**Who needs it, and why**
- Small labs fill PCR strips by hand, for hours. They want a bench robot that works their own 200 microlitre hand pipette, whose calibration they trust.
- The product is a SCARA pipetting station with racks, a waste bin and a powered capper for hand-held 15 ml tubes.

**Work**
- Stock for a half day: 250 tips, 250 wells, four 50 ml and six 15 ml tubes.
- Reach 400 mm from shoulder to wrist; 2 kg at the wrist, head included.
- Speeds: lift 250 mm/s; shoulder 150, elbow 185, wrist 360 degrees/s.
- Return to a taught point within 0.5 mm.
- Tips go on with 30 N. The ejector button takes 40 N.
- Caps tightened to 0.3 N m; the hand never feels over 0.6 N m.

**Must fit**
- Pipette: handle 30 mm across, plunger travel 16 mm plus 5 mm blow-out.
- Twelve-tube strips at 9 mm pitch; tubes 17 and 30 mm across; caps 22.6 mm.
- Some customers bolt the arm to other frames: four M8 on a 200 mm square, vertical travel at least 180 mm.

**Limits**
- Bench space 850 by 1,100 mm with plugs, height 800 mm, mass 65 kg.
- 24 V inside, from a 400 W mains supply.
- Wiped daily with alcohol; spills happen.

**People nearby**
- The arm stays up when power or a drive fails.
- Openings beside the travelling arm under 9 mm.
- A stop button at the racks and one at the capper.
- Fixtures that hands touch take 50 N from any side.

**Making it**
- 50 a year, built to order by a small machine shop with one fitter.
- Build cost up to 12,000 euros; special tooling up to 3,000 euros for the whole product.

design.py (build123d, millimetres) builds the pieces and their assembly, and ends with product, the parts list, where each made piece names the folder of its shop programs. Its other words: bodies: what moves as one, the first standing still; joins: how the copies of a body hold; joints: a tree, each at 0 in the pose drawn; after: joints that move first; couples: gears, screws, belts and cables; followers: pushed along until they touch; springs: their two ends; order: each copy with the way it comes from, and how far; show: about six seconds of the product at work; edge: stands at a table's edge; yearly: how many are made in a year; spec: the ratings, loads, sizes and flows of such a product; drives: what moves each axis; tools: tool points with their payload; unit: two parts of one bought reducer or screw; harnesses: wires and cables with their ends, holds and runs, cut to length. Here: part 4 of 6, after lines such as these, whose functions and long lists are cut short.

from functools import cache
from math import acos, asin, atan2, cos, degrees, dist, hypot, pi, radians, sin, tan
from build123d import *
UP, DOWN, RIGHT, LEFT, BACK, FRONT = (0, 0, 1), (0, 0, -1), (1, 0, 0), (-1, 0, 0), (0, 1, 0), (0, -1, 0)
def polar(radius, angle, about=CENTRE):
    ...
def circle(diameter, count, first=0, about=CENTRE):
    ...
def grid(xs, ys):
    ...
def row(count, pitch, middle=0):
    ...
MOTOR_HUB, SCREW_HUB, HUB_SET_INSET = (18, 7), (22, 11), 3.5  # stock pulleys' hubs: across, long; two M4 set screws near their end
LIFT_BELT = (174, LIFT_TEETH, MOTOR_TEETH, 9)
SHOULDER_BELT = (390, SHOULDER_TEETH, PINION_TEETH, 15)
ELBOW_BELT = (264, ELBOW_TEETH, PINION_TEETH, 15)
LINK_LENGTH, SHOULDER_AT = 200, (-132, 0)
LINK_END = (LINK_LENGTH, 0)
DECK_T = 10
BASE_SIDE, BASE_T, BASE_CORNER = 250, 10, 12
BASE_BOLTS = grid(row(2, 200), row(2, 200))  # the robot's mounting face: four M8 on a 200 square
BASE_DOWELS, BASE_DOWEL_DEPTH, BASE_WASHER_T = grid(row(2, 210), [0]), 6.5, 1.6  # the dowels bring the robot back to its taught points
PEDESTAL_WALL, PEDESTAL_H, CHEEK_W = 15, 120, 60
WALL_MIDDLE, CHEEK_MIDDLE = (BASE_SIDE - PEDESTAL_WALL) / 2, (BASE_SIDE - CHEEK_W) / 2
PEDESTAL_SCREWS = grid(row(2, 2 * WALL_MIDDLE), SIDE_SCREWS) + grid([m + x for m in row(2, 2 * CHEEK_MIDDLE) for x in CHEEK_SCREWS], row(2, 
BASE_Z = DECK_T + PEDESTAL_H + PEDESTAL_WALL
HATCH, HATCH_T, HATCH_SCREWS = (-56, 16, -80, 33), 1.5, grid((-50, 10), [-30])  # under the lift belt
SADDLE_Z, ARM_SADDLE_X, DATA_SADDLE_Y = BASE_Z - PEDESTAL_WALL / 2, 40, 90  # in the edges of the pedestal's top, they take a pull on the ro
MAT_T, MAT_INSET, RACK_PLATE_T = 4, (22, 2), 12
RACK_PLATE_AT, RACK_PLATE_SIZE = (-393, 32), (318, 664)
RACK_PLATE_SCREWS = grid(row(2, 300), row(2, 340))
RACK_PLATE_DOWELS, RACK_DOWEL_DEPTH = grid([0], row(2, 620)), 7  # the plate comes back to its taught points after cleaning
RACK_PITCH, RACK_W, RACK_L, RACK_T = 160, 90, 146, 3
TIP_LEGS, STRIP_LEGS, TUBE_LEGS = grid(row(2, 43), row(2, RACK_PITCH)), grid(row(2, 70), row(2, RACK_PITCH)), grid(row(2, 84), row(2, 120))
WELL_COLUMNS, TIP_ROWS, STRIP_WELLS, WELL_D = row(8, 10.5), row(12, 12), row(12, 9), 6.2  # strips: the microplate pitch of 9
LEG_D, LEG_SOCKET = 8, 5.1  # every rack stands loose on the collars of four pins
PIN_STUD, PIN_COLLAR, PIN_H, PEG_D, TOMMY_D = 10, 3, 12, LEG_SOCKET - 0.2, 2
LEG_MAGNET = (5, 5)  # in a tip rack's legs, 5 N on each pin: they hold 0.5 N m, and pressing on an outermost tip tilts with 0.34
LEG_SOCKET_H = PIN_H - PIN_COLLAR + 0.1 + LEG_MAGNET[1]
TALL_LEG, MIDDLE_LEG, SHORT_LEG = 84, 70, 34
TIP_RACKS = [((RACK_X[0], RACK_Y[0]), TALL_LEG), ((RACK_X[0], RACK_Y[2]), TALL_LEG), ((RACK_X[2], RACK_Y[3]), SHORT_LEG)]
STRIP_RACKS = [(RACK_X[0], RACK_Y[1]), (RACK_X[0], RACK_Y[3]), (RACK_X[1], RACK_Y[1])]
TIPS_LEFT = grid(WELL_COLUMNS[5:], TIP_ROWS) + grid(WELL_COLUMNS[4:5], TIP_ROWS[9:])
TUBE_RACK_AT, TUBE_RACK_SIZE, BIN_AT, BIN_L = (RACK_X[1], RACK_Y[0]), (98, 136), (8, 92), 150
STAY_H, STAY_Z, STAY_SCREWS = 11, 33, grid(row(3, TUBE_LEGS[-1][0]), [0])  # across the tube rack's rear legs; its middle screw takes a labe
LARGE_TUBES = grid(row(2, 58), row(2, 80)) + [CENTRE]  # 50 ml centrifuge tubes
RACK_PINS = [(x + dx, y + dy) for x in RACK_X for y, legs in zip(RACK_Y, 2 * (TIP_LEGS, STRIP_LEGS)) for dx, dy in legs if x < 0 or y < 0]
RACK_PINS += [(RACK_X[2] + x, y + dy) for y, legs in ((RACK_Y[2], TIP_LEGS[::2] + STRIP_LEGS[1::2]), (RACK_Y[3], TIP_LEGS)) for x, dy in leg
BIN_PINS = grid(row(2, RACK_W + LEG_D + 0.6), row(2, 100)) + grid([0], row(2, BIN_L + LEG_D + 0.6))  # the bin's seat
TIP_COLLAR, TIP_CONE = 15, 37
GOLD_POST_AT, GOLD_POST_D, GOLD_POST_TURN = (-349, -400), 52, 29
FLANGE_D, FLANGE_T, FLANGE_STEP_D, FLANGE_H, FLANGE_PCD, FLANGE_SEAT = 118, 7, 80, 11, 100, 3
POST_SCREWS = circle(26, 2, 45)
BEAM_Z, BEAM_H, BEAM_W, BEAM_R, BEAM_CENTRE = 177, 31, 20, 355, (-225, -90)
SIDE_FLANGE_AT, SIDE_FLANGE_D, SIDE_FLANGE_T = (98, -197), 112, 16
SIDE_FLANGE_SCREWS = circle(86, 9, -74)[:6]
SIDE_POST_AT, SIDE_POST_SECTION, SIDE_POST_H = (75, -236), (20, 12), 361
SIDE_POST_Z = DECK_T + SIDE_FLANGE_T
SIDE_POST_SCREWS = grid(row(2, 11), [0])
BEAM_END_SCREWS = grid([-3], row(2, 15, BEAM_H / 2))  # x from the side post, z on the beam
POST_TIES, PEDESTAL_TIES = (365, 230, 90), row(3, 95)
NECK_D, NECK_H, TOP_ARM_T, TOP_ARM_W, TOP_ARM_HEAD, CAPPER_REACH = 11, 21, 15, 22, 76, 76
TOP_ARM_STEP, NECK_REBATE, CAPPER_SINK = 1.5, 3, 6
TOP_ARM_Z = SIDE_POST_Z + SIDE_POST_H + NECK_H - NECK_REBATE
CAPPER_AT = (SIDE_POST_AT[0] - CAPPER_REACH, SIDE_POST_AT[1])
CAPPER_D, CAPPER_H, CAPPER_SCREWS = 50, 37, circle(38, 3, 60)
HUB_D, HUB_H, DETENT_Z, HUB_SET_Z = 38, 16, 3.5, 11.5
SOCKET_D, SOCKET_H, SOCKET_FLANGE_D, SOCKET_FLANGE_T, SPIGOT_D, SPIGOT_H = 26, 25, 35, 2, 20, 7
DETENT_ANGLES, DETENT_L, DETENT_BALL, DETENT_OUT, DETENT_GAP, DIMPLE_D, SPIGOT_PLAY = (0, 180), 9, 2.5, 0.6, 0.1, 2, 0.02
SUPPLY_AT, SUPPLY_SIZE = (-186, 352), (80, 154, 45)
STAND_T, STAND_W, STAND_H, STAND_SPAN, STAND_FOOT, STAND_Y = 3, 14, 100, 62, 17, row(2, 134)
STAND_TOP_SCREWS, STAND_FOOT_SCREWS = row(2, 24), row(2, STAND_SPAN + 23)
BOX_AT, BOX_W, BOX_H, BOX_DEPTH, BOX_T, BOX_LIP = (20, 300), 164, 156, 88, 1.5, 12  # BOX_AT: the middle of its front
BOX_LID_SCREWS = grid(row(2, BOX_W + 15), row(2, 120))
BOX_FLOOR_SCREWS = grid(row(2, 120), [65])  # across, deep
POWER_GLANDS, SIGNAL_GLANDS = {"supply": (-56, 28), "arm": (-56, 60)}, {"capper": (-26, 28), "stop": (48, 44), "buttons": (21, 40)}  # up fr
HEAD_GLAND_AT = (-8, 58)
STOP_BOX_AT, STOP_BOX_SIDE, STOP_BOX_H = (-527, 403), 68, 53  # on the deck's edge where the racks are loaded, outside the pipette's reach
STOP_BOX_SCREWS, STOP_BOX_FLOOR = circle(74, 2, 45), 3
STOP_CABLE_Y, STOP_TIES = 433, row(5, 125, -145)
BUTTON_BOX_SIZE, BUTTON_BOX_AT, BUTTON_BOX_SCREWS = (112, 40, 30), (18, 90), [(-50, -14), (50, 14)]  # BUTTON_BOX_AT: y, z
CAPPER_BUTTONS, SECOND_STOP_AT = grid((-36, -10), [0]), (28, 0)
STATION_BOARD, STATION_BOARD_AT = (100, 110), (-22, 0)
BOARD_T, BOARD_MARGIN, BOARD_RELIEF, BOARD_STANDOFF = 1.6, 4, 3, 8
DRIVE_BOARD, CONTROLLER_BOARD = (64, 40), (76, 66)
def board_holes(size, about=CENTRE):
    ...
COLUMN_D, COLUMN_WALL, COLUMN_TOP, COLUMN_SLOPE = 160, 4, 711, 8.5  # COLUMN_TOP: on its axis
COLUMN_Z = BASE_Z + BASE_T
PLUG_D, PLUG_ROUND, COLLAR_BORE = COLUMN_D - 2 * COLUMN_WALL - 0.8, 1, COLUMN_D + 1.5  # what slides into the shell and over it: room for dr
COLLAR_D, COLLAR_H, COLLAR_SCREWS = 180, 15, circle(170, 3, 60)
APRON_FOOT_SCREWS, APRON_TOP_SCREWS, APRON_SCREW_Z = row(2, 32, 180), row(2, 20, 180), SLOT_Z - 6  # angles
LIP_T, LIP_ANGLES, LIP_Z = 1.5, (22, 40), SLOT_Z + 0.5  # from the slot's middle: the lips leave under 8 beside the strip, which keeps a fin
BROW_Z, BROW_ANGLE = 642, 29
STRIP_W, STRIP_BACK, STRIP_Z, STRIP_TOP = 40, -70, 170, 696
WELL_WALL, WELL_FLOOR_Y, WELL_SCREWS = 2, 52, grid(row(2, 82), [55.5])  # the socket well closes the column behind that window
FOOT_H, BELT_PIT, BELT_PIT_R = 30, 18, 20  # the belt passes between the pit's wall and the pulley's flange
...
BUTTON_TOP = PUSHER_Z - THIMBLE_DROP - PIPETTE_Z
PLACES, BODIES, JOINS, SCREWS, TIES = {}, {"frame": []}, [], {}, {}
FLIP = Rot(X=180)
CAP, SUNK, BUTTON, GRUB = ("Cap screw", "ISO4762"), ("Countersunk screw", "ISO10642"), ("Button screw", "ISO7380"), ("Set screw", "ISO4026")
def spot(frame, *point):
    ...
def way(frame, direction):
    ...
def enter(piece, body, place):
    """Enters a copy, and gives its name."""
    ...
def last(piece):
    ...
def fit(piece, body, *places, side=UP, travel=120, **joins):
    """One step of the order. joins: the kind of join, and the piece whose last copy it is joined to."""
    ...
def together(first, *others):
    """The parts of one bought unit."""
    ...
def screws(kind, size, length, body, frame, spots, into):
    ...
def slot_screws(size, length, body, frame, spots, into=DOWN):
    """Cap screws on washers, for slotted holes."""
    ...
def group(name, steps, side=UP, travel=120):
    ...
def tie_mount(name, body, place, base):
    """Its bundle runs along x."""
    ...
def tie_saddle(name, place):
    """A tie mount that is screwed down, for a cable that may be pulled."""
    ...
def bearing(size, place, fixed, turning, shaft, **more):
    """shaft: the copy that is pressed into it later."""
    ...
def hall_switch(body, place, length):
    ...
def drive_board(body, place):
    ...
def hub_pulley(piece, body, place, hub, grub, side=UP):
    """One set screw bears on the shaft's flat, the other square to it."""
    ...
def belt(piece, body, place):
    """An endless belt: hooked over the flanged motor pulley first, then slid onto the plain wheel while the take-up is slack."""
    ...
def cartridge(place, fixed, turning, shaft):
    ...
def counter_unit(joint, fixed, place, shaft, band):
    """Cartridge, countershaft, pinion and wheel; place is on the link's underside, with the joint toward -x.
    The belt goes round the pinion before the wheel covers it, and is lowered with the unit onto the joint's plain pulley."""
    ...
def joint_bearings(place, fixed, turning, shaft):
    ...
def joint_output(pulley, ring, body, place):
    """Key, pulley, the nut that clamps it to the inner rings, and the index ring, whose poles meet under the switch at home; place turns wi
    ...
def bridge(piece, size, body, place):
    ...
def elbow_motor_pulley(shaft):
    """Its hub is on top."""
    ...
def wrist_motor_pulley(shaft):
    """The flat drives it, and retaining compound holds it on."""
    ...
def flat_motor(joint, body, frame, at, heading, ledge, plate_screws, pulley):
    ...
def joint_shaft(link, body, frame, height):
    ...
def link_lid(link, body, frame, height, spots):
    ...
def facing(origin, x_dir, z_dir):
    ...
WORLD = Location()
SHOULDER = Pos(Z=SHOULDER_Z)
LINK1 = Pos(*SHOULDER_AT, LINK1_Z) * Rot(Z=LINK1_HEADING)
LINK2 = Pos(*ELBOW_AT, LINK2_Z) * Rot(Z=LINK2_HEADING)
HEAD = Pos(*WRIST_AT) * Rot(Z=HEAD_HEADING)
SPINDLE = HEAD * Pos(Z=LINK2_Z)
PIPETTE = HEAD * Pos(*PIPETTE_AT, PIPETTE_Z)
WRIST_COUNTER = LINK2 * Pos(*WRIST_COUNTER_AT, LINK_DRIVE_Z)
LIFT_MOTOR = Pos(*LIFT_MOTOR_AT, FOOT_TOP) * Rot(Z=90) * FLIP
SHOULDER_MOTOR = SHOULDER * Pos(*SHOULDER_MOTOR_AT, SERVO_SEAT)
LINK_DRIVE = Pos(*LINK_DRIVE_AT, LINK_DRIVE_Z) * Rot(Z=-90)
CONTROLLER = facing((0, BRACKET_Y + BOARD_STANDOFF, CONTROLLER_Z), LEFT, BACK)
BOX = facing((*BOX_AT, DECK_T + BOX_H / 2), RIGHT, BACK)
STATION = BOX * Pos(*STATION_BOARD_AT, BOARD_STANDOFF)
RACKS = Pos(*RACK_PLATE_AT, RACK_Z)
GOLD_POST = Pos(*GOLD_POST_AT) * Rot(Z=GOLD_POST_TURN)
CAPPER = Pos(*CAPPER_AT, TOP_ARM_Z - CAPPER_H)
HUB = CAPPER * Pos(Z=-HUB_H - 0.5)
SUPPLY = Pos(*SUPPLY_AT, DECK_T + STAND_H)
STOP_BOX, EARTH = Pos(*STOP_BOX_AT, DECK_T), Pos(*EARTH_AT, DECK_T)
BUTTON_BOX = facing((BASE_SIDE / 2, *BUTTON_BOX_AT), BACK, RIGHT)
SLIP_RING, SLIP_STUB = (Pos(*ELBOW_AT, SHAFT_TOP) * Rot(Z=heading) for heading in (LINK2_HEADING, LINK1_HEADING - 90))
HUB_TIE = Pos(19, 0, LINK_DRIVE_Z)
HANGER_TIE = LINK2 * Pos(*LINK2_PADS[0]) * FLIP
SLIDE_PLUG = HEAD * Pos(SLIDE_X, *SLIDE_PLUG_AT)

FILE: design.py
link_two = [
    fit("Link two body", "link 2", LINK2),
    *(bearing(71804, LINK2 * Pos(*LINK_END, BEARING_LIP + k * WRIST_BEARING[3]), "link 2", "head", "Wrist spindle-1") for k in (0, 1)),
    fit("Wrist clamp ring", "link 2", LINK2 * Pos(*LINK_END, WRIST_BOSS_H)),
    screws(SUNK, 3, 8, "link 2", LINK2, at_z(WRIST_BOSS_H + CLAMP_RING_T, WRIST_RING_SCREWS, LINK_END), DOWN),
    *group("wrist spindle", [
        fit("Wrist spindle", "head", SPINDLE),
        fit("Dowel 3x10", "head", SPINDLE * Pos(*TOOL_DOWEL, -TOOL_FLANGE_T - 6), side=DOWN, travel=20, press="Wrist spindle")], DOWN),
    {"put": [enter("Key 4x8", "head", SPINDLE * Pos(WRIST_BEARING[0] / 2 - 0.6 * WRIST_KEY[0], 0, WRIST_KEY_Z))], "path": [way(HEAD, (3, 0, 0)), [0, 0, 40]]},
    *hall_switch("link 2", LINK2 * Pos(WRIST_SENSOR_X, 0, LINK_DRIVE_Z), 8),
    fit("Wrist pulley", "head", SPINDLE * Pos(Z=WRIST_BOSS_H)),
    fit("Ring nut M20", "head", SPINDLE * Pos(Z=WRIST_WHEEL_Z)),
    *group("wrist countershaft", [
        fit("Wrist cartridge", "link 2", WRIST_COUNTER),
        *(bearing(688, WRIST_COUNTER * Pos(Z=WRIST_CARTRIDGE_LIP + k * SMALL_BEARING[3]), "link 2", "wrist countershaft", "Wrist countershaft-1", press="Wrist cartridge") for k in (0, 1)),
        fit("Wrist countershaft", "wrist countershaft", WRIST_COUNTER * Pos(Z=WRIST_CARTRIDGE_H)),
        fit("Clip spacer", "wrist countershaft", WRIST_COUNTER * Pos(Z=WRIST_CARTRIDGE_LIP - CLIP_SPACER_H), side=DOWN),
        fit("Circlip", "wrist countershaft", WRIST_COUNTER * Pos(Z=WRIST_CARTRIDGE_LIP - CLIP_SPACER_H), side=DOWN, snap="Wrist countershaft"),
        fit("Wrist pinion", "wrist countershaft", LINK2 * Pos(*WRIST_COUNTER_AT, WRIST_WHEEL_Z - WRIST_FACE), press="Wrist countershaft"),
        fit("Wrist belt", "link 2", LINK2 * Pos(*LINK_END, WRIST_WHEEL_Z - WRIST_FACE + 0.5) * Rot(Z=180), travel=40),
        fit("Wrist counter wheel", "wrist countershaft", LINK2 * Pos(*WRIST_COUNTER_AT, WRIST_WHEEL_Z), press="Wrist countershaft")]),
    *slot_screws(3, 8, "link 2", WRIST_COUNTER, at_z(3, WRIST_EARS)),
    *flat_motor("wrist", "link 2", LINK2, WRIST_MOTOR_AT, 180, WRIST_LEDGE, WRIST_PLATE_SCREWS, wrist_motor_pulley),
    belt("Wrist motor belt", "link 2", LINK2 * Pos(*WRIST_COUNTER_AT, WRIST_WHEEL_Z + 0.5) * Rot(Z=180)),
    *drive_board("link 2", LINK2 * LINK_DRIVE),
    fit("Tie pad", "link 2", *(LINK2 * Pos(*at) * FLIP for at in LINK2_PADS[::-1]), side=DOWN, glue="Link two body"),
    {**fit("Hanger tie", "link 2", HANGER_TIE, tie="Tie pad"), "in_place": "threaded"},
    fit("Tool socket", "link 2", LINK2 * Pos(*TOOL_SOCKET_AT), side=DOWN),
    *joint_shaft("Link two", "link 2", LINK2, LINK2_H),
    together(fit("Slip ring", "link 2", SLIP_RING, travel=40, press="Joint shaft"), fit("Slip ring stub", "link 1", SLIP_STUB)),
    *link_lid("Link two", "link 2", LINK2, LINK2_H, LINK2_COVER_SCREWS),
]

arm = [
    fit("Link one body", "link 1", LINK1),
    *joint_bearings(LINK1 * Pos(*LINK_END), "link 1", "link 2", "Joint shaft-1"),
    *drive_board("link 1", LINK1 * LINK_DRIVE),
    tie_mount("link 1 hub", "link 1", LINK1 * HUB_TIE, "Link one body"),
    tie_mount("link 1 ledge", "link 1", LINK1 * facing((128, LINK_WALL - ARM_R, 56), RIGHT, BACK), "Link one body"),
    fit("Foam pad", "link 1", *(LINK1 * Pos(*at) * FLIP for at in LINK1_PADS), side=DOWN, glue="Link one body"),
    *group("link 2", link_two, DOWN),
    *joint_output("Elbow pulley", "Index ring", "link 2", LINK2 * Pos(Z=LINK2_H + JOINT_GAP)),
    *flat_motor("elbow", "link 1", LINK1, ELBOW_MOTOR_AT, ELBOW_MOTOR_HEADING, ELBOW_LEDGE, ELBOW_PLATE_SCREWS, elbow_motor_pulley),
    *counter_unit("elbow", "link 1", LINK1 * Pos(*ELBOW_COUNTER_AT) * Rot(Z=ELBOW_BELT_HEADING), "Countershaft-1", ELBOW_BELT),
    belt("Motor belt", "link 1", LINK1 * Pos(*ELBOW_COUNTER_AT, WHEEL_Z + 2) * Rot(Z=ELBOW_MOTOR_HEADING)),
    *bridge("Elbow bridge", ELBOW_BRIDGE, "link 1", LINK1 * Pos(*LINK_END) * Rot(Z=-90)),
    *joint_shaft("Link one", "link 1", LINK1, LINK1_H),
    *link_lid("Link one", "link 1", LINK1, LINK1_H, LINK1_COVER_SCREWS),
]

carriage = [
    fit("Carriage plate", "carriage", Pos(CARRIAGE_X, 0, CARRIAGE_Z)),
    fit("Rail block", "carriage", *(Pos(SPINE_X, y, CARRIAGE_Z + z) * Rot(Z=180) for y, z in grid(RAIL_Y, BLOCK_Z)), side=RIGHT),
    screws(CAP, 4, 8, "carriage", Pos(Z=CARRIAGE_Z), at_x(CARRIAGE_X + 6.5, CARRIAGE_BLOCK_SCREWS), RIGHT),
    fit("Magnet", "carriage", Pos(BUFFER_X, HOME_SENSOR_AT[1], CARRIAGE_Z + CARRIAGE_H - 2), glue="Carriage plate"),
    *drive_board("carriage", facing((CARRIAGE_X, SHOULDER_DRIVE_AT[0], CARRIAGE_Z + SHOULDER_DRIVE_AT[1]), FRONT, LEFT)),
    *group("shoulder housing", [
        fit("Shoulder housing", "carriage", SHOULDER),
        fit("Dowel 4x16", "carriage", *(SHOULDER * facing(at, UP, RIGHT) for at in at_x(CARRIAGE_X - 8, SHOULDER_DOWELS)), side=RIGHT, travel=20, press="Shoulder housing")], LEFT),
    screws(CAP, 6, 20, "carriage", SHOULDER, at_x(CARRIAGE_X + CARRIAGE_T, SHOULDER_BOLTS), LEFT),
    *joint_bearings(SHOULDER * Pos(*SHOULDER_AT), "carriage", "link 1", "Joint shaft-2"),
    together(fit("Servo", "carriage", SHOULDER_MOTOR, side=DOWN), fit("Servo rotor", "shoulder rotor", SHOULDER_MOTOR * Rot(Z=90))),
    *slot_screws(4, 12, "carriage", SHOULDER_MOTOR, at_z(PLATFORM_H - SERVO_SEAT, SERVO_SCREWS)),
    *hub_pulley("Motor pulley", "shoulder rotor", SHOULDER * Pos(*SHOULDER_MOTOR_AT, WHEEL_Z + 1) * Rot(Z=90), MOTOR_HUB, 5),
    fit("Loop hanger", "carriage", SHOULDER * Pos(LOOP_X, -BRACKET_Y), side=DOWN),
    screws(BUTTON, 3, 8, "carriage", SHOULDER, at_z(-BRACKET_T, HANGER_SCREWS), UP),
]

LIFT_PULLEY_TOP = LIFT_PULLEY_Z + LIFT_BELT[3] + 2
robot = [
    fit("Column foot", "frame", Pos(Z=COLUMN_Z)),
    *group("spine", [
        fit("Spine", "frame", Pos(SPINE_X, 0, FOOT_TOP)),
        fit("Dowel 4x16", "frame", *(Pos(SPINE_MIDDLE, y, FOOT_TOP - 8) for y in SPINE_DOWELS), side=DOWN, travel=20, press="Spine")]),
    screws(CAP, 6, 30, "frame", WORLD, at_z(COLUMN_Z + 12, grid([SPINE_MIDDLE], SPINE_SCREWS)), UP),
    fit("Rail", "frame", *(Pos(SPINE_X, y, RAIL_Z) * Rot(Z=180) for y in RAIL_Y), side=LEFT),
    screws(CAP, 4, 16, "frame", Pos(Z=RAIL_Z), at_x(SPINE_X - RAIL_H + 5.3, grid(RAIL_Y, RAIL_SCREWS)), RIGHT),
    fit("Stop block", "frame", Pos(SPINE_X, 0, STOP_Z), side=LEFT),
    screws(CAP, 4, 35, "frame", WORLD, at_x(SPINE_X - STOP_REACH + 8, grid(STOP_SCREWS, [STOP_Z + STOP_H / 2])), RIGHT),
    fit("Buffer", "frame", Pos(BUFFER_X, 0, STOP_Z + STOP_H)),
    *(tie_mount(f"spine {z:g}", "frame", facing((SPINE_MIDDLE, -SPINE_W / 2, z), UP, FRONT), "Spine") for z in SPINE_TIES),
    *drive_board("frame", facing((SPINE_X, 0, LIFT_DRIVE_Z), FRONT, LEFT)),
    *group("lift motor", [
        together(fit("Servo", "frame", LIFT_MOTOR), fit("Servo rotor", "lift rotor", LIFT_MOTOR)),
        *hub_pulley("Motor pulley", "lift rotor", LIFT_MOTOR * Pos(Z=FOOT_TOP - LIFT_PULLEY_TOP), MOTOR_HUB, 5, DOWN)]),
    *slot_screws(4, 20, "frame", LIFT_MOTOR, at_z(FOOT_H - BELT_PIT, SERVO_SCREWS)),
    *group("ball screw", [
        *cartridge(Pos(*SCREW_AT, LIFT_CARTRIDGE_Z), "frame", "ball screw", "Ball screw-1"),
        together(fit("Ball screw", "ball screw", Pos(*SCREW_AT, SCREW_Z) * Rot(Z=SCREW_FLAT)), fit("Ball nut", "carriage", SHOULDER * Pos(*SCREW_AT))),
        fit("Circlip", "ball screw", Pos(*SCREW_AT, LIFT_CARTRIDGE_Z + CARTRIDGE_LIP), side=DOWN, snap="Ball screw")]),
    *slot_screws(4, 10, "frame", WORLD, at_z(FOOT_TOP + EAR_T, ear_screws(SCREW_AT, 0))),
    *hub_pulley("Screw pulley", "ball screw", Pos(*SCREW_AT, LIFT_PULLEY_Z) * Rot(Z=SCREW_FLAT), SCREW_HUB, 6, DOWN),
    belt("Lift belt", "frame", Pos(*SCREW_AT, LIFT_PULLEY_Z + 1) * Rot(Z=LIFT_BELT_HEADING)),
    *group("controller", [
        fit("Board bracket", "frame", Pos(0, BRACKET_Y, FOOT_TOP)),
        tie_mount("bracket", "frame", facing((LOOP_X, BRACKET_Y + BRACKET_T, 300), UP, BACK), "Board bracket"),
        fit("Standoff", "frame", *(CONTROLLER * Pos(*at, -BOARD_STANDOFF) for at in board_holes(CONTROLLER_BOARD)), side=FRONT, travel=10, press="Board bracket"),
        fit("Controller board", "frame", CONTROLLER, side=BACK),
        screws(BUTTON, 3, 6, "frame", CONTROLLER, at_z(BOARD_T, board_holes(CONTROLLER_BOARD)), DOWN)], BACK),
    screws(BUTTON, 4, 8, "frame", WORLD, at_z(FOOT_TOP + BRACKET_T, BRACKET_SCREWS), DOWN),
    fit("Socket well", "frame", Pos(Z=FOOT_TOP), side=BACK, travel=40),
    screws(BUTTON, 3, 8, "frame", WORLD, at_z(FOOT_TOP + WELL_EAR_T, WELL_SCREWS), DOWN),
    *group("carriage", carriage, travel=200),
    screws(CAP, 4, 20, "carriage", SHOULDER, at_z(-NUT_FLANGE, NUT_SCREWS, SCREW_AT), UP),
    *group("arm", arm, DOWN, 70),
    *joint_output("Shoulder pulley", "Shoulder index ring", "link 1", LINK1 * Pos(Z=LINK1_H + JOINT_GAP)),
    *counter_unit("shoulder", "carriage", SHOULDER * Pos(*SHOULDER_COUNTER_AT), "Countershaft-2", SHOULDER_BELT),
    belt("Motor belt", "carriage", SHOULDER * Pos(*SHOULDER_COUNTER_AT, WHEEL_Z + 2) * Rot(Z=SHOULDER_MOTOR_HEADING)),
    *bridge("Shoulder bridge", SHOULDER_BRIDGE, "carriage", SHOULDER * Pos(*SHOULDER_AT)),
    fit("Shoulder lid", "carriage", SHOULDER * Pos(Z=SHOULDER_H)),
    screws(CAP, 2.5, 12, "carriage", SHOULDER, at_z(SHOULDER_H + LID_H - 4, LID_SCREWS), DOWN),
    *group("top plate", [
        fit("Top plate", "frame", Pos(Z=SPINE_TOP)),
        bearing(608, Pos(*SCREW_AT, SPINE_TOP), "frame", "ball screw", "Ball screw-1", side=DOWN, press="Top plate"),
        together(fit("Brake magnet", "frame", Pos(*SCREW_AT, SPINE_TOP - BRAKE_H), side=DOWN), fit("Brake disc", "ball screw", Pos(*SCREW_AT, SPINE_TOP - BRAKE_H) * Rot(Z=SCREW_FLAT))),
        screws(SUNK, 3, 16, "frame", WORLD, at_z(CAP_Z, BRAKE_SCREWS, SCREW_AT), DOWN),
        fit("Buffer", "frame", Pos(BUFFER_X, TOP_BUFFER_Y, SPINE_TOP) * FLIP, side=DOWN),
        tie_mount("top plate", "frame", Pos(30, -52, SPINE_TOP) * FLIP, "Top plate"),
        *hall_switch("frame", Pos(*HOME_SENSOR_AT, SPINE_TOP) * FLIP, 8)]),
    screws(SUNK, 6, 20, "frame", WORLD, at_z(CAP_Z, grid([SPINE_MIDDLE], SPINE_TOP_SCREWS)), DOWN),
    fit("Slot strip", "frame", Pos(Z=STRIP_Z), travel=540),
    screws(SUNK, 3, 10, "frame", WORLD, at_x(1.3 - PLUG_D / 2, STRIP_SCREWS), RIGHT),
    fit("Slot apron", "frame", Pos(Z=COLUMN_Z), side=LEFT, travel=30),
    *(screws(SUNK, 3, 8, "frame", WORLD, *radial(PLUG_D / 2 + COLUMN_WALL - SHELL_SINK, angle, z))
      for angle, z in grid(APRON_FOOT_SCREWS, [COLUMN_Z + SHELL_SCREW_Z]) + grid(APRON_TOP_SCREWS, [APRON_SCREW_Z])),
    *group("shell", [
        fit("Column shell", "frame", Pos(Z=COLUMN_Z)),
        fit("Slot lip", "frame", *(Pos(Z=LIP_Z) * Rot(Z=turn) for turn in (180, 180 - sum(LIP_ANGLES))), side=RIGHT, travel=40, glue="Column shell"),
        fit("Slot brow", "frame", Pos(Z=BROW_Z), side=LEFT, travel=30, glue="Slot lip")], travel=560),
    *(screws(SUNK, 4, 12, "frame", WORLD, *radial(COLUMN_D / 2 - SHELL_SINK, angle, COLUMN_Z + SHELL_SCREW_Z)) for angle in SHELL_SCREW_ANGLES),
    *(screws(SUNK, 4, 12, "frame", WORLD, *radial(COLUMN_D / 2 - SHELL_SINK, angle, TOP_PLATE_MIDDLE)) for angle in STAY_ANGLES),
    fit("Top cap", "frame", Pos(Z=CAP_Z)),
    *(screws(SUNK, 3, 10, "frame", WORLD, *radial(COLUMN_D / 2 - SHELL_SINK, angle, CAP_Z + CAP_SCREW_Z)) for angle in CAP_SCREW_ANGLES),
    fit("Collar", "frame", Pos(Z=COLUMN_Z), side=DOWN),
    fit("Base plate", "frame", Pos(Z=BASE_Z), side=DOWN),
    screws(SUNK, 6, 20, "frame", WORLD, at_z(BASE_Z, FOOT_SCREWS), UP),
    screws(SUNK, 4, 16, "frame", WORLD, at_z(BASE_Z, COLLAR_SCREWS), UP),
]

NUT_BLOCK_Z, SHELF_Z = PUSHER_Z - NUT_BLOCK_H, FRAME_TOP + SLIDE_H
PUSHER_MIDDLE = PUSHER_Z - NUT_BLOCK_H / 2
STEPPER = HEAD * Pos(LEAD_SCREW_X, 0, SHELF_Z + SHELF_T) * FLIP
FLAG = HEAD * facing((0, NUT_BLOCK_Y[1] + FLAG_T, PUSHER_MIDDLE), RIGHT, FRONT)
FRAME = HEAD * Pos(Z=FRAME_Z)
CLAMP = HEAD * Pos(Z=CLAMP_Z)
THIMBLE = HEAD * Pos(*PIPETTE_AT, PUSHER_Z - THIMBLE_DROP)
PROBE_Z = -PROBE_POST_H - PROBE_PLATE_T
head = [
    fit("Frame roof", "head", HEAD * Pos(Z=FRAME_TOP - FRAME_T)),
    fit("Frame pillar", "head", HEAD * Pos(*PILLAR_AT, FRAME_TOP - FRAME_T - PILLAR_H), side=DOWN),
    screws(SUNK, 4, 12, "head", HEAD, at_z(FRAME_TOP, [PILLAR_AT]), DOWN),
    *group("amplifier", [
        fit("Frame floor", "head", FRAME),
        fit("Amplifier", "head", FRAME * Pos(AMPLIFIER_X, FRAME_MIDDLE, FRAME_T)),
        screws(SUNK, 3, 12, "head", FRAME, at_z(0, grid(AMPLIFIER_SCREWS, [0]), (AMPLIFIER_X, FRAME_MIDDLE)), UP)], DOWN),
    fit("Frame side", "head", FRAME * facing((0, FRAME_Y[1], 0), RIGHT, FRONT), side=way(HEAD, BACK)),
    screws(BUTTON, 3, 12, "head", FRAME, at_y(FRAME_Y[1], FRAME_SIDE_SCREWS), FRONT),
    tie_mount("head", "head", FRAME * facing((14, FRAME_Y[1], 16), LEFT, BACK), "Frame side"),
    tie_mount("frame top", "head", FRAME * facing((104, FRAME_Y[1], FRAME_H - 6), DOWN, BACK), "Frame side"),
    tie_mount("frame floor", "head", FRAME * facing((105, FRAME_MIDDLE, 0), BACK, DOWN), "Frame floor"),
    fit("Frame side", "head", FRAME * facing((0, FRAME_Y[0] + FRAME_T, 0), RIGHT, FRONT), side=way(HEAD, FRONT)),
    screws(BUTTON, 3, 12, "head", FRAME, at_y(FRAME_Y[0], FRAME_SIDE_SCREWS), BACK),
    fit("Frame front", "head", FRAME * facing((FRAME_X[1], 0, 0), BACK, RIGHT), side=way(HEAD, RIGHT)),
    screws(BUTTON, 3, 12, "head", FRAME, at_x(FRAME_X[1] + FRAME_T, FRAME_FRONT_SCREWS), LEFT),
    fit("Dowel 3x10", "head", *(HEAD * Pos(*at, FRAME_TOP - FRAME_T) for at in RISER_FOOT_DOWELS), travel=20, press="Frame roof"),
    fit("Riser", "head", HEAD * Pos(Z=FRAME_TOP)),
    screws(CAP, 4, 20, "head", HEAD, at_z(FRAME_TOP + RISER_H - 6, RISER_FOOT_SCREWS), DOWN),
    fit("Slide body", "head", HEAD * Pos(Z=FRAME_TOP)),
    screws(CAP, 4, 40, "head", HEAD * Pos(Z=FRAME_TOP), at_x(RISER_X, SLIDE_SCREWS), RIGHT),
    fit("Mini rail", "head", HEAD * Pos(SLIDE_FACE, 0, MINI_RAIL_Z), side=way(HEAD, RIGHT)),
    screws(CAP, 3, 8, "head", HEAD * Pos(Z=MINI_RAIL_Z), at_x(SLIDE_FACE + 3, grid([0], MINI_RAIL_SCREWS)), LEFT),
    *hall_switch("head", HEAD * facing((SLIDE_MIDDLE, SLIDE_W / 2, PLUNGER_SENSOR_Z), LEFT, BACK), 8),
    fit("Slide plug", "head", SLIDE_PLUG, side=way(HEAD, LEFT)),
    screws(CAP, 3, 12, "head", SLIDE_PLUG, at_x(-7, SLIDE_PLUG_SCREWS), RIGHT),
    tie_mount("slide", "head", HEAD * facing((SLIDE_X, 7, 462), UP, LEFT), "Slide body"),
    *group("sensors", [
        fit("Tip sensor", "head", FRAME),
        fit("Probe post", "head", *(FRAME * Pos(*at) * FLIP for at in PROBE_POSTS), side=DOWN),
        fit("Probe plate", "head", FRAME * Pos(Z=PROBE_Z), side=DOWN),
        screws(BUTTON, 3, 10, "head", FRAME, at_z(PROBE_Z, PROBE_POSTS), UP),
        fit("Level probe", "head", FRAME * Pos(*PROBE_AT, PROBE_Z), side=DOWN)], way(HEAD, FRONT)),
    screws(CAP, 3, 20, "head", FRAME, at_y(TIP_SENSOR_SIZE[2] + 9, TIP_SENSOR_SCREWS), BACK),
    *group("cradle", [fit("Pipette cradle", "head", CLAMP), screws(BUTTON, 3, 6, "head", CLAMP, at_y(CRADLE_BACK + CRADLE_BAND, BAND_SCREWS), FRONT)], way(HEAD, FRONT)),
    screws(CAP, 4, 25, "head", CLAMP, at_y(CLAMP_SPLIT + 9, CRADLE_SCREWS), BACK),
    together(fit("Pipette", "head", PIPETTE, side=way(HEAD, FRONT), clamp="Pipette cradle"), fit("Plunger", "plunger", PIPETTE * Pos(Z=BUTTON_TOP)), fit("Ejector", "ejector", PIPETTE)),
    fit("Pipette jaw", "head", CLAMP, side=way(HEAD, FRONT), clamp="Pipette"),
    screws(CAP, 4, 35, "head", CLAMP, at_y(JAW_BACK, JAW_SCREWS), BACK),
    fit("Mini block", "pusher", HEAD * Pos(SLIDE_FACE, 0, PUSHER_MIDDLE), travel=140),
    fit("Nut block", "pusher", HEAD * Pos(Z=NUT_BLOCK_Z), side=way(HEAD, RIGHT)),
    screws(CAP, 3, 25, "pusher", HEAD * Pos(Z=PUSHER_MIDDLE), at_x(NUT_BLOCK_X + NUT_BLOCK_T, MINI_BLOCK_SCREWS), LEFT),
    fit("Home flag", "pusher", FLAG, side=way(HEAD, BACK)),
    screws(BUTTON, 3, 6, "pusher", FLAG, at_z(0, grid(FLAG_SCREWS, [0])), UP),
    fit("Magnet", "pusher", FLAG * Pos(SLIDE_MIDDLE, -3), side=way(HEAD, BACK), glue="Home flag"),
    *group("pusher", [
        fit("Pusher plate", "pusher", HEAD * Pos(Z=PUSHER_Z)),
        fit("Thimble guide", "thimble", HEAD * Pos(*PIPETTE_AT, PUSHER_Z + PUSHER_T), travel=30),
        fit("Thimble spring", "pusher", THIMBLE * Pos(Z=SPRING_SEAT), side=DOWN, travel=30),
        fit("Thimble", "thimble", THIMBLE, side=DOWN, travel=30),
        fit("Load cell", "pusher", HEAD * Pos(*LOAD_CELL_AT, PUSHER_Z), side=DOWN),
        screws(SUNK, 3, 10, "pusher", HEAD, at_z(PUSHER_Z + PUSHER_T, [LOAD_CELL_AT]), DOWN),
        fit("Ejector disc", "pusher", HEAD * Pos(*LOAD_CELL_AT, PUSHER_Z - LOAD_CELL_H - DISC_T), side=DOWN),
        screws(SUNK, 3, 10, "pusher", HEAD, at_z(PUSHER_Z - LOAD_CELL_H - DISC_T, [LOAD_CELL_AT]), UP)]),
    screws(BUTTON, 3, 10, "pusher", HEAD, at_z(PUSHER_Z + PUSHER_T, PUSHER_SCREWS), DOWN),
    *group("stepper", [
        together(fit("Stepper", "head", STEPPER), fit("Lead screw", "lead screw", STEPPER), fit("Lead nut", "pusher", HEAD * Pos(LEAD_SCREW_X, 0, PUSHER_Z + PUSHER_T))),
        fit("Motor shelf", "head", HEAD * Pos(Z=SHELF_Z), side=DOWN, travel=160),
        screws(CAP, 2.5, 6, "head", STEPPER, at_z(SHELF_T - 2.5, STEPPER_SCREWS), DOWN)], travel=160),
    screws(SUNK, 3, 10, "head", HEAD, at_z(SHELF_Z + SHELF_T, SHELF_SCREWS), DOWN),
    screws(BUTTON, 3, 12, "pusher", HEAD, at_z(PUSHER_Z + PUSHER_T + 3, LEAD_NUT_SCREWS, (LEAD_SCREW_X, 0)), DOWN),
]


def on_pins(name, at, feet, steps, resting):
    """A rack is screwed together on the bench and set on four pins; resting: the copy that lies on each."""
    JOINS.extend([copy, f"Locating pin-{RACK_PINS.index((at[0] + x, at[1] + y)) + 1}", "rests"] for copy, (x, y) in zip(resting, feet))
    return group(name, steps, travel=110)


def rack(top, at, feet, leg, height):
    place = RACKS * Pos(*at, PIN_COLLAR)
    steps, legs = [fit(top, "frame", place * Pos(Z=height))], []
    for foot in feet:
        steps.append(fit(leg, "frame", place * Pos(*foot), side=DOWN, travel=20))
        legs.append(last(leg))
        if top == "Tip rack":
            steps.append(fit("Leg magnet", "frame", place * Pos(*foot, LEG_SOCKET_H - LEG_MAGNET[1]), side=DOWN, travel=20, glue=leg))
    steps.append(screws(SUNK, 3, 8, "frame", place, at_z(height + RACK_T, feet), DOWN))
    return on_pins(last(top).lower().replace("-", " "), at, feet, steps, legs)


def tube_rack():
    place = RACKS * Pos(*TUBE_RACK_AT, PIN_COLLAR + RACK_T)
    stay = place * facing((0, TUBE_LEGS[-1][1] + LEG_D / 2, STAY_Z), RIGHT, BACK)
    return on_pins("tube rack", TUBE_RACK_AT, TIP_LEGS, [
        fit("Tube rack floor", "frame", place * Pos(Z=-RACK_T)),
        fit("Tube rack leg", "frame", *(place * Pos(*foot) for foot in TUBE_LEGS), travel=20),
        screws(SUNK, 3, 8, "frame", place, at_z(-RACK_T, TUBE_LEGS), UP),
        fit("Tube rack stay", "frame", stay, side=BACK, travel=20),
        screws(BUTTON, 3, 8, "frame", stay, at_z(RACK_T, STAY_SCREWS[::2]), DOWN),
        screws(BUTTON, 3, 6, "frame", stay, at_z(0), UP),
        fit("Tube rack top", "frame", place * Pos(Z=MIDDLE_LEG)),
        screws(SUNK, 3, 8, "frame", place, at_z(MIDDLE_LEG + RACK_T, TUBE_LEGS), DOWN)], 4 * ["Tube rack floor-1"])


def box_wall(at):
    """On the outside of the control box's right wall."""
    return BOX * facing((BOX_W / 2, -at[0], at[1]), UP, RIGHT)


def through_wall(piece, nut, *spots):
    return [fit(piece, "frame", *map(box_wall, spots), side=RIGHT),
            fit(nut, "frame", *(box_wall(at) * Pos(Z=-BOX_T) * FLIP for at in spots), side=LEFT, travel=32)]


order = [
    fit("Deck", "frame", WORLD),
    fit("Pedestal side", "frame", *(Pos(x, 0, DECK_T) for x in row(2, 2 * WALL_MIDDLE))),
    fit("Pedestal cheek", "frame", *(Rot(Z=turn) * place for turn in (0, 180)
                                     for place in (Pos(CHEEK_MIDDLE, WALL_MIDDLE, DECK_T), Pos(CHEEK_MIDDLE, -WALL_MIDDLE, DECK_T + PEDESTAL_H) * FLIP))),
    screws(SUNK, 6, 20, "frame", WORLD, at_z(0, PEDESTAL_SCREWS), UP),
    *(tie_mount(f"pedestal {y:g}", "frame", facing((BASE_SIDE / 2, y, 34), BACK, RIGHT), "Pedestal side") for y in PEDESTAL_TIES),
    tie_mount("supply", "frame", Pos(-100, 190, DECK_T) * Rot(Z=-20), "Deck"),
    *(tie_mount(f"deck {x:g}", "frame", Pos(x, STOP_CABLE_Y, DECK_T), "Deck") for x in STOP_TIES),
    together(fit("Stop box", "frame", STOP_BOX), fit("Stop button", "frame", STOP_BOX * Pos(Z=STOP_BOX_H))),
    screws(CAP, 4, 12, "frame", STOP_BOX, at_z(STOP_BOX_FLOOR, STOP_BOX_SCREWS), DOWN),
    together(fit("Button box", "frame", BUTTON_BOX, side=RIGHT, travel=40), fit("Second stop button", "frame", BUTTON_BOX * Pos(*SECOND_STOP_AT, BUTTON_BOX_SIZE[2]))),
    screws(CAP, 4, 12, "frame", BUTTON_BOX, at_z(STOP_BOX_FLOOR, BUTTON_BOX_SCREWS), DOWN),

    fit("Earth washer", "frame", EARTH),  # its teeth bite through the anodising
    screws(("Earth screw", BUTTON[1]), 4, 10, "frame", EARTH, at_z(0.5), DOWN),
    *group("pedestal top", [
        fit("Pedestal top", "frame", Pos(Z=DECK_T + PEDESTAL_H)),
        fit("Belt hatch", "frame", Pos(Z=DECK_T + PEDESTAL_H - HATCH_T), side=DOWN),
        screws(BUTTON, 4, 8, "frame", WORLD, at_z(DECK_T + PEDESTAL_H - HATCH_T, HATCH_SCREWS), UP)]),
    screws(CAP, 6, 20, "frame", WORLD, at_z(BASE_Z - 7, PEDESTAL_SCREWS), DOWN),
    fit("Dowel 6x16", "frame", *(Pos(*at, BASE_Z - 10) for at in BASE_DOWELS), travel=20, press="Pedestal top"),
    *tie_saddle("arm saddle", facing((ARM_SADDLE_X, BASE_SIDE / 2, SADDLE_Z), DOWN, BACK)),
    *tie_saddle("data saddle", facing((BASE_SIDE / 2, DATA_SADDLE_Y, SADDLE_Z), DOWN, RIGHT)),
    fit("Dowel 6x20", "frame", *(Pos(*at) for at in at_z(0, RACK_PLATE_DOWELS, RACK_PLATE_AT)), travel=20, press="Deck"),
    fit("Rack mat", "frame", Pos(*RACK_PLATE_AT, DECK_T)),
    fit("Rack plate", "frame", RACKS * Pos(Z=-RACK_PLATE_T)),
    screws(SUNK, 5, 25, "frame", RACKS, at_z(0, RACK_PLATE_SCREWS), DOWN),
    fit("Locating pin", "frame", *(RACKS * Pos(*at) for at in at_z(0, RACK_PINS) + at_z(0, BIN_PINS, BIN_AT))),
    *(step for at in STRIP_RACKS for step in (
        *rack("Strip rack", at, STRIP_LEGS, "Middle leg", MIDDLE_LEG),
        fit("Tube strip", "frame", *(RACKS * Pos(at[0] + x, at[1], PIN_COLLAR + MIDDLE_LEG + RACK_T) for x in WELL_COLUMNS), travel=30, rests="Strip rack"))),
    *rack("Tip rack", TIP_RACKS[2][0], TIP_LEGS, "Short leg", SHORT_LEG),
    *(step for at, height in TIP_RACKS[:2] for step in rack("Tip rack", at, TIP_LEGS, "Tall leg", height)),
    fit("Tip", "frame", *(RACKS * Pos(*at) for at in at_z(PIN_COLLAR + TALL_LEG + RACK_T, TIPS_LEFT, TIP_RACKS[1][0])), travel=45, rests="Tip rack"),
    *tube_rack(),
    fit("Large tube", "frame", RACKS * Pos(*TUBE_RACK_AT) * Pos(*LARGE_TUBES[1]), rests="Rack plate"),
    fit("Waste bin", "frame", RACKS * Pos(*BIN_AT), rests="Rack plate"),
    *group("supply", [
        fit("Supply", "frame", SUPPLY),
        fit("Supply stand", "frame", *(SUPPLY * Pos(0, y, -STAND_H) for y in STAND_Y), side=DOWN),
        screws(BUTTON, 3, 8, "frame", SUPPLY, at_z(-STAND_T, grid(STAND_TOP_SCREWS, STAND_Y)), UP)]),
    screws(BUTTON, 4, 10, "frame", SUPPLY, at_z(STAND_T - STAND_H, grid(STAND_FOOT_SCREWS, STAND_Y)), DOWN),
    *group("control box", [
        fit("Control box", "frame", BOX),
        fit("Standoff", "frame", *(BOX * Pos(*at) for at in board_holes(STATION_BOARD, STATION_BOARD_AT)), side=FRONT, press="Control box"),
        fit("Clinch nut", "frame", *(BOX * Pos(*at, BOX_DEPTH - BOX_T) * FLIP for at in BOX_LID_SCREWS), side=FRONT, press="Control box"),
        fit("Station board", "frame", STATION, side=BACK),
        screws(BUTTON, 3, 6, "frame", STATION, at_z(BOARD_T, board_holes(STATION_BOARD)), DOWN),
        *through_wall("Gland M12", "Gland nut M12", *SIGNAL_GLANDS.values()),
        *through_wall("Gland M16", "Gland nut M16", *POWER_GLANDS.values()),
        *through_wall("Gland M20", "Gland nut M20", HEAD_GLAND_AT)]),
    screws(BUTTON, 4, 10, "frame", WORLD, at_z(DECK_T + BOX_T, BOX_FLOOR_SCREWS, BOX_AT), DOWN),
    *group("robot", robot, travel=200),
    fit("Washer M8", "frame", *(Pos(*at, COLUMN_Z) for at in BASE_BOLTS), travel=12),
    screws(BUTTON, 8, 25, "frame", WORLD, at_z(COLUMN_Z + BASE_WASHER_T, BASE_BOLTS), DOWN),
    tie_mount("base", "frame", Pos(*BUNDLE_FOOT, COLUMN_Z) * Rot(Z=BUNDLE_FOOT_TURN), "Base plate"),
    *group("gold post", [
        fit("Post flange", "frame", Pos(*GOLD_POST_AT, DECK_T)),
        fit("Gold post", "frame", GOLD_POST * Pos(Z=DECK_T + FLANGE_H)),
        screws(SUNK, 6, 20, "frame", GOLD_POST, at_z(DECK_T, POST_SCREWS), UP)]),
    screws(CAP, 5, 12, "frame", WORLD, at_z(DECK_T + FLANGE_SEAT, FLANGE_SCREWS, GOLD_POST_AT), DOWN),
    *group("side post", [
        fit("Side flange", "frame", Pos(*SIDE_FLANGE_AT, DECK_T)),
        fit("Side post", "frame", Pos(*SIDE_POST_AT, SIDE_POST_Z)),
        *(tie_mount(f"post {z}", "frame", Pos(*SIDE_POST_AT) * facing((0, SIDE_POST_SECTION[1] / 2, z), UP, BACK), "Side post") for z in POST_TIES),
        screws(CAP, 5, 20, "frame", WORLD, at_z(DECK_T + 6, SIDE_POST_SCREWS, SIDE_POST_AT), UP)]),
    screws(CAP, 5, 20, "frame", WORLD, at_z(SIDE_POST_Z - 5.5, SIDE_FLANGE_SCREWS, SIDE_FLANGE_AT), DOWN),
    fit("Curved beam", "frame", Pos(*BEAM_CENTRE, BEAM_Z), side=FRONT),
    screws(CAP, 6, 30, "frame", GOLD_POST, at_z(BEAM_Z + BEAM_H - 11, POST_SCREWS), DOWN),
    screws(CAP, 5, 20, "frame", Pos(*SIDE_POST_AT, BEAM_Z), at_y(SIDE_POST_SECTION[1] / 2, BEAM_END_SCREWS), FRONT),
    fit("Post neck", "frame", Pos(*SIDE_POST_AT, SIDE_POST_Z + SIDE_POST_H)),
    *group("capper", [
        together(fit("Capper motor", "frame", CAPPER * FLIP), fit("Capper shaft", "capper", CAPPER * Rot(Z=90) * FLIP)),
        fit("Top arm", "frame", Pos(*CAPPER_AT, TOP_ARM_Z)),
        tie_mount("top arm", "frame", Pos(*CAPPER_AT, TOP_ARM_Z) * facing((54, TOP_ARM_W / 2, TOP_ARM_T / 2), RIGHT, BACK), "Top arm"),
        screws(CAP, 4, 16, "frame", CAPPER, at_z(CAPPER_H + TOP_ARM_T - CAPPER_SINK, CAPPER_SCREWS), DOWN),
        fit("Capper hub", "capper", HUB, side=DOWN),
        screws(GRUB, 4, 12, "capper", HUB, *radial(3.5 + 12, 90, HUB_SET_Z)),
        fit("Capper socket", "capper", HUB * Pos(Z=-SOCKET_H), side=DOWN),
        *(fit("Ball plunger", "capper", HUB * Rot(Z=angle) * facing((SPIGOT_D / 2 - SPIGOT_PLAY + DETENT_GAP + DETENT_L, 0, DETENT_Z), UP, RIGHT), side=way(Rot(Z=angle), RIGHT), travel=20)
          for angle in DETENT_ANGLES)]),
    screws(CAP, 6, 40, "frame", WORLD, [(*SIDE_POST_AT, TOP_ARM_Z + TOP_ARM_T - 7)], DOWN),
    *group("adapter", [
        fit("Wrist adapter", "head", HEAD * Pos(Z=ADAPTER_Z)),
        fit("Index ring", "head", HEAD * Pos(Z=ADAPTER_Z + ADAPTER_H - INDEX_RING[2]), glue="Wrist adapter")], DOWN),
    screws(CAP, 4, 12, "head", HEAD, at_z(ADAPTER_Z + 5, TOOL_SCREWS), UP),
    *group("wrist plate", [
        fit("Wrist plate", "head", HEAD * Pos(Z=ADAPTER_Z - WRIST_PLATE_T)),
        fit("Dowel 3x10", "head", *(HEAD * Pos(*at, ADAPTER_Z - WRIST_PLATE_T) for at in ADAPTER_DOWELS), travel=20, press="Wrist plate"),
        fit("Dowel 3x10", "head", *(HEAD * Pos(*at, ADAPTER_Z) * FLIP for at in RISER_TOP_DOWELS), side=DOWN, travel=20, press="Wrist plate")], DOWN),
    screws(CAP, 4, 12, "head", HEAD, at_z(ADAPTER_Z - WRIST_PLATE_T, ADAPTER_SCREWS), UP),
    {"group": "head", "steps": head},
    {"put": ["@head"], "path": [[0, 0, -6], way(HEAD, (140, 0, 0))]},
    screws(CAP, 4, 12, "head", HEAD, at_z(ADAPTER_Z, RISER_TOP_SCREWS), DOWN),
    fit("Tip", "tip", PIPETTE * Pos(Z=NOZZLE_Z - TIP_COLLAR), side=DOWN, travel=10.5),
    fit("Box lid", "frame", BOX * Pos(Z=BOX_DEPTH), side=BACK, travel=30),
    screws(BUTTON, 3, 6, "frame", BOX, at_z(BOX_DEPTH + BOX_T, BOX_LID_SCREWS), DOWN),
]


# Rails, all from Supply-1 (230 V to 24 V, 16.7 A) through the station board in the control box:
#   +24V_ARM    15 A fuse, then both stop relays (16 A at 24 V DC) and a soft start: the four servo drives take 6.5 A with every axis at its rated load
#               and speed, and the controller plans moves to 12 A at most, on two 9 A contacts a pole. It parts the rail by two slow 5 A fuses:
#               lift 3.9 A; shoulder, elbow and wrist 2.6 A. At 27 V a chopper burns what they feed back in 27 ohms
#   +24V_HEAD   2 A fuse and a diode, from +24V_ARM: stepper and capper drivers, 1.5 A at most
#   +24V_LOGIC  1 A fuse, always on: buttons, head sensors, the tool socket (0.25 A), and on each board a 3.3 V converter for logic, encoders and index switches
#   RUN         +24V_LOGIC behind the second contacts of both stop buttons: one relay's coil, the brake's coil, and the gate of every drive's PWM
# CAN is one twisted pair, 2 m long, with 120 ohms at its two ends: on the station board, and on Servo drive-1, the only drive whose jumper is closed
# Lift servo, its encoder, home switch and brake: Servo drive-4, by Lift motor, Lift encoder and Column top
# Shoulder servo, encoder and index: Servo drive-3, by Shoulder motor, Shoulder encoder and Shoulder bus
# Elbow servo, encoder and index: Servo drive-2, by Elbow motor, Elbow encoder and Elbow bus
# Wrist servo, encoder and index: Servo drive-1, by Wrist motor, Wrist encoder and Wrist index; the tool socket by Tool port
# Stepper and its home switch: station board J5, by Head and Slide; load cell amplifier J6, level probe J7 and tip sensor J8, by Head
# Capper motor: station board J3, by Capper. It runs only while one of its buttons is held (J9, by Buttons), and capping ends at the current of 0.3 N m
# Stop buttons, in series: station board J4, by Stop, and J9, by Buttons. Each contact drops one relay. Without RUN the brake closes and every drive shorts
# its motor's phases, whatever the rail or a processor does. The station board sees each relay open, and closes them again only on a new start command.
# A pedal, an interlock or another instrument plugs into the controller's J4, in the socket well.
# Over the deck the lift's drive limits its downward push to 100 N: 0.8 kN on each wrist bearing.
LOGIC_WIRE, RUN_WIRE = ("AWG26 orange silicone", 0.45), ("AWG26 white silicone", 0.25)
BUS = [("+24V_ARM", 1, "AWG20 red silicone", 4.5), ("GND", 4, "AWG20 black silicone", 4.7), ("+24V_LOGIC", 2, *LOGIC_WIRE), ("RUN", 5, *RUN_WIRE)]  # net, pin, wire, amps
TRUNK = [*(("+24V_ARM", pin, "AWG16 red silicone", 6) for pin in (1, 2)), *(("GND", pin, "AWG16 black silicone", 6.4) for pin in (5, 6)), ("+24V_LOGIC", 3, *LOGIC_WIRE), ("RUN", 7, *RUN_WIRE)]
BUS_CAN, TRUNK_CAN, TOOL_CAN = (3, 6), (4, 8), (2, 4)  # the pins of CANH and CANL


def numbered(nets, size, colours, amps, first=1):
    return [(net, pin, f"{size} {colour}", amps) for pin, (net, colour) in enumerate(zip(nets.split(), colours.split()), first)]


ENCODER = numbered("+3V3 GND CS SCK MISO MOSI", "AWG28 silicone", "red black white yellow green blue", 0.02)
INDEX = numbered("+3V3 GND INDEX", "AWG28 silicone", "red black white", 0.01)
COILS = numbered("A1 A2 B1 B2", "AWG26 silicone", "black green red blue", 0.67)
COIL_AMPS = {net: amps for net, _, _, amps in COILS}


def wires(table, start, end, shift=0):
    return [[net, f"{start}.{pin}", f"{end}.{pin + shift}", wire, amps] for net, pin, wire, amps in table]


def branch(rail):
    """The bus from one of the controller's fuses to a drive."""
    return [(f"{rail}>+24V_ARM", *BUS[0][1:]), *BUS[1:]]


def cable(kind, diameter, start, end, nets, amps=0.05):
    colours = "brown blue black white grey pink yellow".split()
    return {"kind": kind, "d": diameter, "from": start, "to": end, "cores": [[net, str(pin), str(pin), colours[pin - 1], COIL_AMPS.get(net, amps)] for pin, net in enumerate(nets.split(), 1)]}


def can_pair(start=BUS_CAN, finish=BUS_CAN):
    cores = [[net, str(a), str(b), colour, 0.05] for net, a, b, colour in zip(("CANH", "CANL"), start, finish, ("yellow", "green"))]
    return {"cables": [{"kind": "2x0.14 twisted pair robot cable, silicone, unjacketed", "d": 2.2, "from": "a", "to": "b", "cores": cores}]}


def drive(number, ref):
    return {"board": f"Servo drive-{number}", "ref": ref, "keyed": "label"}


def controller(ref):
    return {"board": "Controller board-1", "ref": ref, "keyed": "label"}


def station(ref):
    return {"board": "Station board-1", "ref": ref, "fitted_in_place": True}


def end(copy, frame, at, out, across=UP, by="lead", **more):
    return {"on": copy, "by": by, "at": spot(frame, *at), "out": way(frame, out), "row": way(frame, across), **more}


def switch_lead(number):
    return end(f"Hall switch-{number}", PLACES["Hall switch"][number - 1], (0, 12, SENSOR_T / 2), BACK, RIGHT)


def tie(copy, frame, at, along):
    return {"tie": copy, "at": spot(frame, *at), "along": way(frame, along)}


def tied(diameter, *names):
    return {name: tie(*TIES[name], (0, 0, 4 + diameter / 2), RIGHT) for name in names}


def gland(copy, at):
    return {"by": copy, "at": spot(box_wall(at), 0, 0, 8), "along": list(RIGHT)}


def via(frame, *points):
    return [spot(frame, *point) for point in points]


def lead(name, after, start, finish, table, route, holds=None, cover="twisted"):
    """A harness without branches."""
    return {"name": name, "after": after, "ends": {"a": start, "b": finish}, "holds": holds or {}, "runs": [{"via": ["a", *route, "b"], "cover": cover}], "wires": wires(table, "a", "b")}


def motor_leads(name, motor, number, after, frame, amps, power, encoder):
    """power, encoder: where the lead leaves the motor, its way out, its length, and the points that it is led by."""
    phases = numbered("U V W", "AWG20 silicone" if amps > 3 else "AWG22 silicone", "yellow green blue", amps)
    return [lead(f"{name} {kind}", after, end(motor, frame, at, out), drive(number, ref), table, [length, *via(frame, *points)])
            for kind, ref, table, (at, out, length, *points) in (("motor", "J3", phases, power), ("encoder", "J4", ENCODER, encoder))]


def joint_bus(name, number, bridge_piece, branches, trunk, onward, finish, holds):
    """From a joint's drive to its bridge, and on to the joint. The index switch's wires go back with it."""
    top = PLACES[bridge_piece][0]
    return {"name": name, "after": f"Hall switch-{number}",
            "ends": {"a": drive(number, "J2"), "b": finish, "switch": switch_lead(number), "index": drive(number, "J5")},
            "holds": {"bridge": tie(f"{bridge_piece}-1", top, (0, BRIDGE_TIE_Y, BRIDGE_T + 2.6), (*polar(1, -30), 0)), **holds},
            "runs": [["a", *branches[0], "fork"], ["index", *branches[1], "fork"], ["fork", *trunk, "bridge"], ["switch", 25, *via(top, (-6, -8, 7)), "bridge"], ["bridge", *onward, "b"]],
            "wires": wires(BUS, "a", "b") + wires(INDEX, "switch", "index"), **can_pair()}


def ring_leads(copy, frame, z, out):
    return end(copy, frame, (0, 0, z), out, RIGHT, pins={str(pin): spot(frame, *at, z) for pin, at in zip((1, 2, 3, 6, 5, 4), circle(4, 6))})


LOOP_Y = BRACKET_Y - 2.6
HUB_WAY, OPEN_LINK = ((36, 0, 18), (45, 3, 28), (42, 11, 36)), {"after": TIES["link 1 hub"][0]}
SPINE_RUN = [item for length, z in zip((45, 128, 128, 128), SPINE_TIES) for item in (length, f"spine {z:g}")]
CAPPER_TIES = ["top arm"] + [f"post {z}" for z in POST_TIES] + [f"pedestal {y:g}" for y in PEDESTAL_TIES]
CAPPER_RUN = [item for pair in zip(CAPPER_TIES, (68, 136, 142, 185, 96, 96, 270)) for item in pair]
STOP_RUN = [item for length, x in zip((84, 126, 126, 126, 126), STOP_TIES) for item in (length, f"deck {x:g}")]
SUPPLY_BACK = SUPPLY_SIZE[1] / 2
HEAD_CABLE = "dark green PUR robot cable"

harnesses = [
    *motor_leads("Lift", "Servo-2", 4, "@lift motor", WORLD, 4.5, ((LIFT_MOTOR_AT[0] + 20, 6, 240), RIGHT, 55, (9, 2, 250), (9, -14, 254)),
                 ((LIFT_MOTOR_AT[0] + 19, -2, 265), RIGHT, 70, (16, 4, 264), (20, 17, 242))),
    *motor_leads("Shoulder", "Servo-1", 3, "Servo-1", WORLD, 4.5, ((-27, SHOULDER_MOTOR_AT[1] - 20, 552), FRONT, 65, (-30, -8, 556)),
                 ((*polar(19, 235, SHOULDER_MOTOR_AT), 533), (*polar(1, 235), 0), 50, (-29, 19, 539), (-18, 15, 538))),
    *motor_leads("Elbow", "Elbow motor-1", 2, "@elbow motor", LINK1, 2.8, ((*polar(28, 180, ELBOW_MOTOR_AT), 36), LEFT, 50, (60, -6, 42), (62, -16, 44)),
                 ((*polar(28, 150, ELBOW_MOTOR_AT), 26), (*polar(1, 150), 0), 50, (56, 18, 32))),
    *motor_leads("Wrist", "Wrist motor-1", 1, "Servo drive-1", LINK2, 1.5, ((*polar(22.5, 180, WRIST_MOTOR_AT), 22), LEFT, 45, (62, -2, 27), (62, -11, 36)),
                 ((*polar(22.5, 150, WRIST_MOTOR_AT), 21), (*polar(1, 150), 0), 50, (56, 18, 30))),
    lead("Wrist index", "Servo drive-1", switch_lead(1), drive(1, "J5"), INDEX,
         [45, *via(LINK2, (165, 30, 10)), "floor", 130, *via(LINK2, (118, 27, 11), (98, 25.5, 13), (76, 23, 17), (56, 6, 22), (50, -6, 27))],
         {"floor": {"by": "tape", "on": "Link two body-1", "at": spot(LINK2, 143, 34, LINK_DRIVE_Z + 1.1), "along": way(LINK2, LEFT)}}),
    lead("Lift bus", "@controller", controller("J5"), drive(4, "J1"), branch("+24V_LIFT"), [130, [9, 66, 268], [9, 38, 280], [9, 24, 260], [10, 18, 230]]) | can_pair(),
    lead("Column loop", "@carriage", controller("J2"), drive(3, "J1"), branch("+24V_LINKS"),
         [80, [-18, 66, 258], [-45, 48, 275], "bracket", 85, [LOOP_X, 45, 340], [LOOP_X, 38, 352], "fixed",
          315, [LOOP_X, 22, 303], [LOOP_X, 0, 294], [LOOP_X, -22, 303], [LOOP_X, -LOOP_Y, 340], "moving", 95, [-50, -25, 543], [-40, 0, 536], [-26, 13, 526]],
         {**tied(5, "bracket"), "fixed": tie("Board bracket-1", WORLD, (LOOP_X, LOOP_Y, LOOP_FIXED_Z), DOWN), "moving": tie("Loop hanger-1", WORLD, (LOOP_X, -LOOP_Y, LOOP_MOVING_Z), UP)}, "braid") | can_pair(),
    {"name": "Column top", "after": "@top plate",
     "ends": {"switch": switch_lead(4), "coil": end("Brake magnet-1", Pos(*SCREW_AT), (BRAKE_D / 2, 0, SPINE_TOP - 6), RIGHT), "index": drive(4, "J5"), "brake": drive(4, "J6")},
     "holds": tied(2.8, "top plate", *SPINE_RUN[1::2]),
     "runs": [["switch", 38, [14, -45, 678], "top plate"], ["coil", 28, "top plate", *SPINE_RUN, 80, [48, -44, 245], [24, -32, 232], "brake"], [SPINE_RUN[-1], 105, [46, -45, 240], [18, -28, 228], "index"]],
     "wires": wires(INDEX, "switch", "index") + wires(numbered("RUN BRAKE", "AWG26 silicone", "red blue", 0.21), "coil", "brake")},
    joint_bus("Shoulder bus", 3, "Shoulder bridge", ([45, [-24, -20, 526]], [55, [-22, -14, 533]]),  # tied without twist while the arm is stretched
              [120, [*WIRE_WELL_AT, 570], [*WIRE_WELL_AT, 612], [-46, -36, 626], [-52, -27, 625], "tongue 2", 21, "tongue 1", 20],
              [165, *via(SHOULDER * Pos(*SHOULDER_AT), (13, -7, 57), (0, 0, 42), (0, 0, -40)), "link 1 hub", 60, *via(LINK1, *HUB_WAY)], drive(2, "J1") | OPEN_LINK,
              {"fork": {"at": [-36, -38, 540], "along": [-0.4, -0.6, 0.7]}, "link 1 hub": tied(4.6, "link 1 hub")["link 1 hub"] | OPEN_LINK,
               **{f"tongue {k}": tie("Shoulder bridge-1", PLACES["Shoulder bridge"][0], (x, TONGUE_Y, BRIDGE_T + 2.6), RIGHT) for k, x in enumerate(TONGUE_TIES, 1)}}),
    joint_bus("Elbow bus", 2, "Elbow bridge", ([60, *via(LINK1, (42, -20, 48))], [65, *via(LINK1, (47, -14, 44))]),
              [70, *via(LINK1, (96, -31, 57)), "link 1 ledge", 65, *via(LINK1, (166, -44, 54))],
              [42, *via(LINK1 * Pos(*LINK_END), (-6, -9, 62))], ring_leads("Slip ring stub-1", SLIP_STUB, SLIP_STUB_H, UP),
              {"fork": {"at": spot(LINK1, 68, -30, 57), "along": way(LINK1, RIGHT)}, **tied(5, "link 1 ledge")}),
    lead("Wrist bus", "Slip ring-1", ring_leads("Slip ring-1", SLIP_RING, -SLIP_RING_L, DOWN), drive(1, "J1"), BUS, [125, *via(LINK2, (0, 0, 32), (18, 0, 14), *HUB_WAY)]) | can_pair(),
    {"name": "Tool port", "after": "Tool socket-1", "ends": {"a": drive(1, "J2") | {"fitted_in_place": True}, "b": end("Tool socket-1", LINK2, (*TOOL_SOCKET_AT, TOOL_SOCKET_L), UP, RIGHT, pitch=1.4)},
     "runs": [{"via": ["a", 105, *via(LINK2, (37, -28, 36), (26, -35, 32), (0, -39, 28), (-22, -31, 24)), "b"], "cover": "twisted"}],
     "wires": [["+24V_LOGIC", "a.2", "b.1", "AWG26 brown silicone", 0.25], ["GND", "a.4", "b.3", "AWG26 blue silicone", 0.25]], **can_pair(finish=TOOL_CAN)},
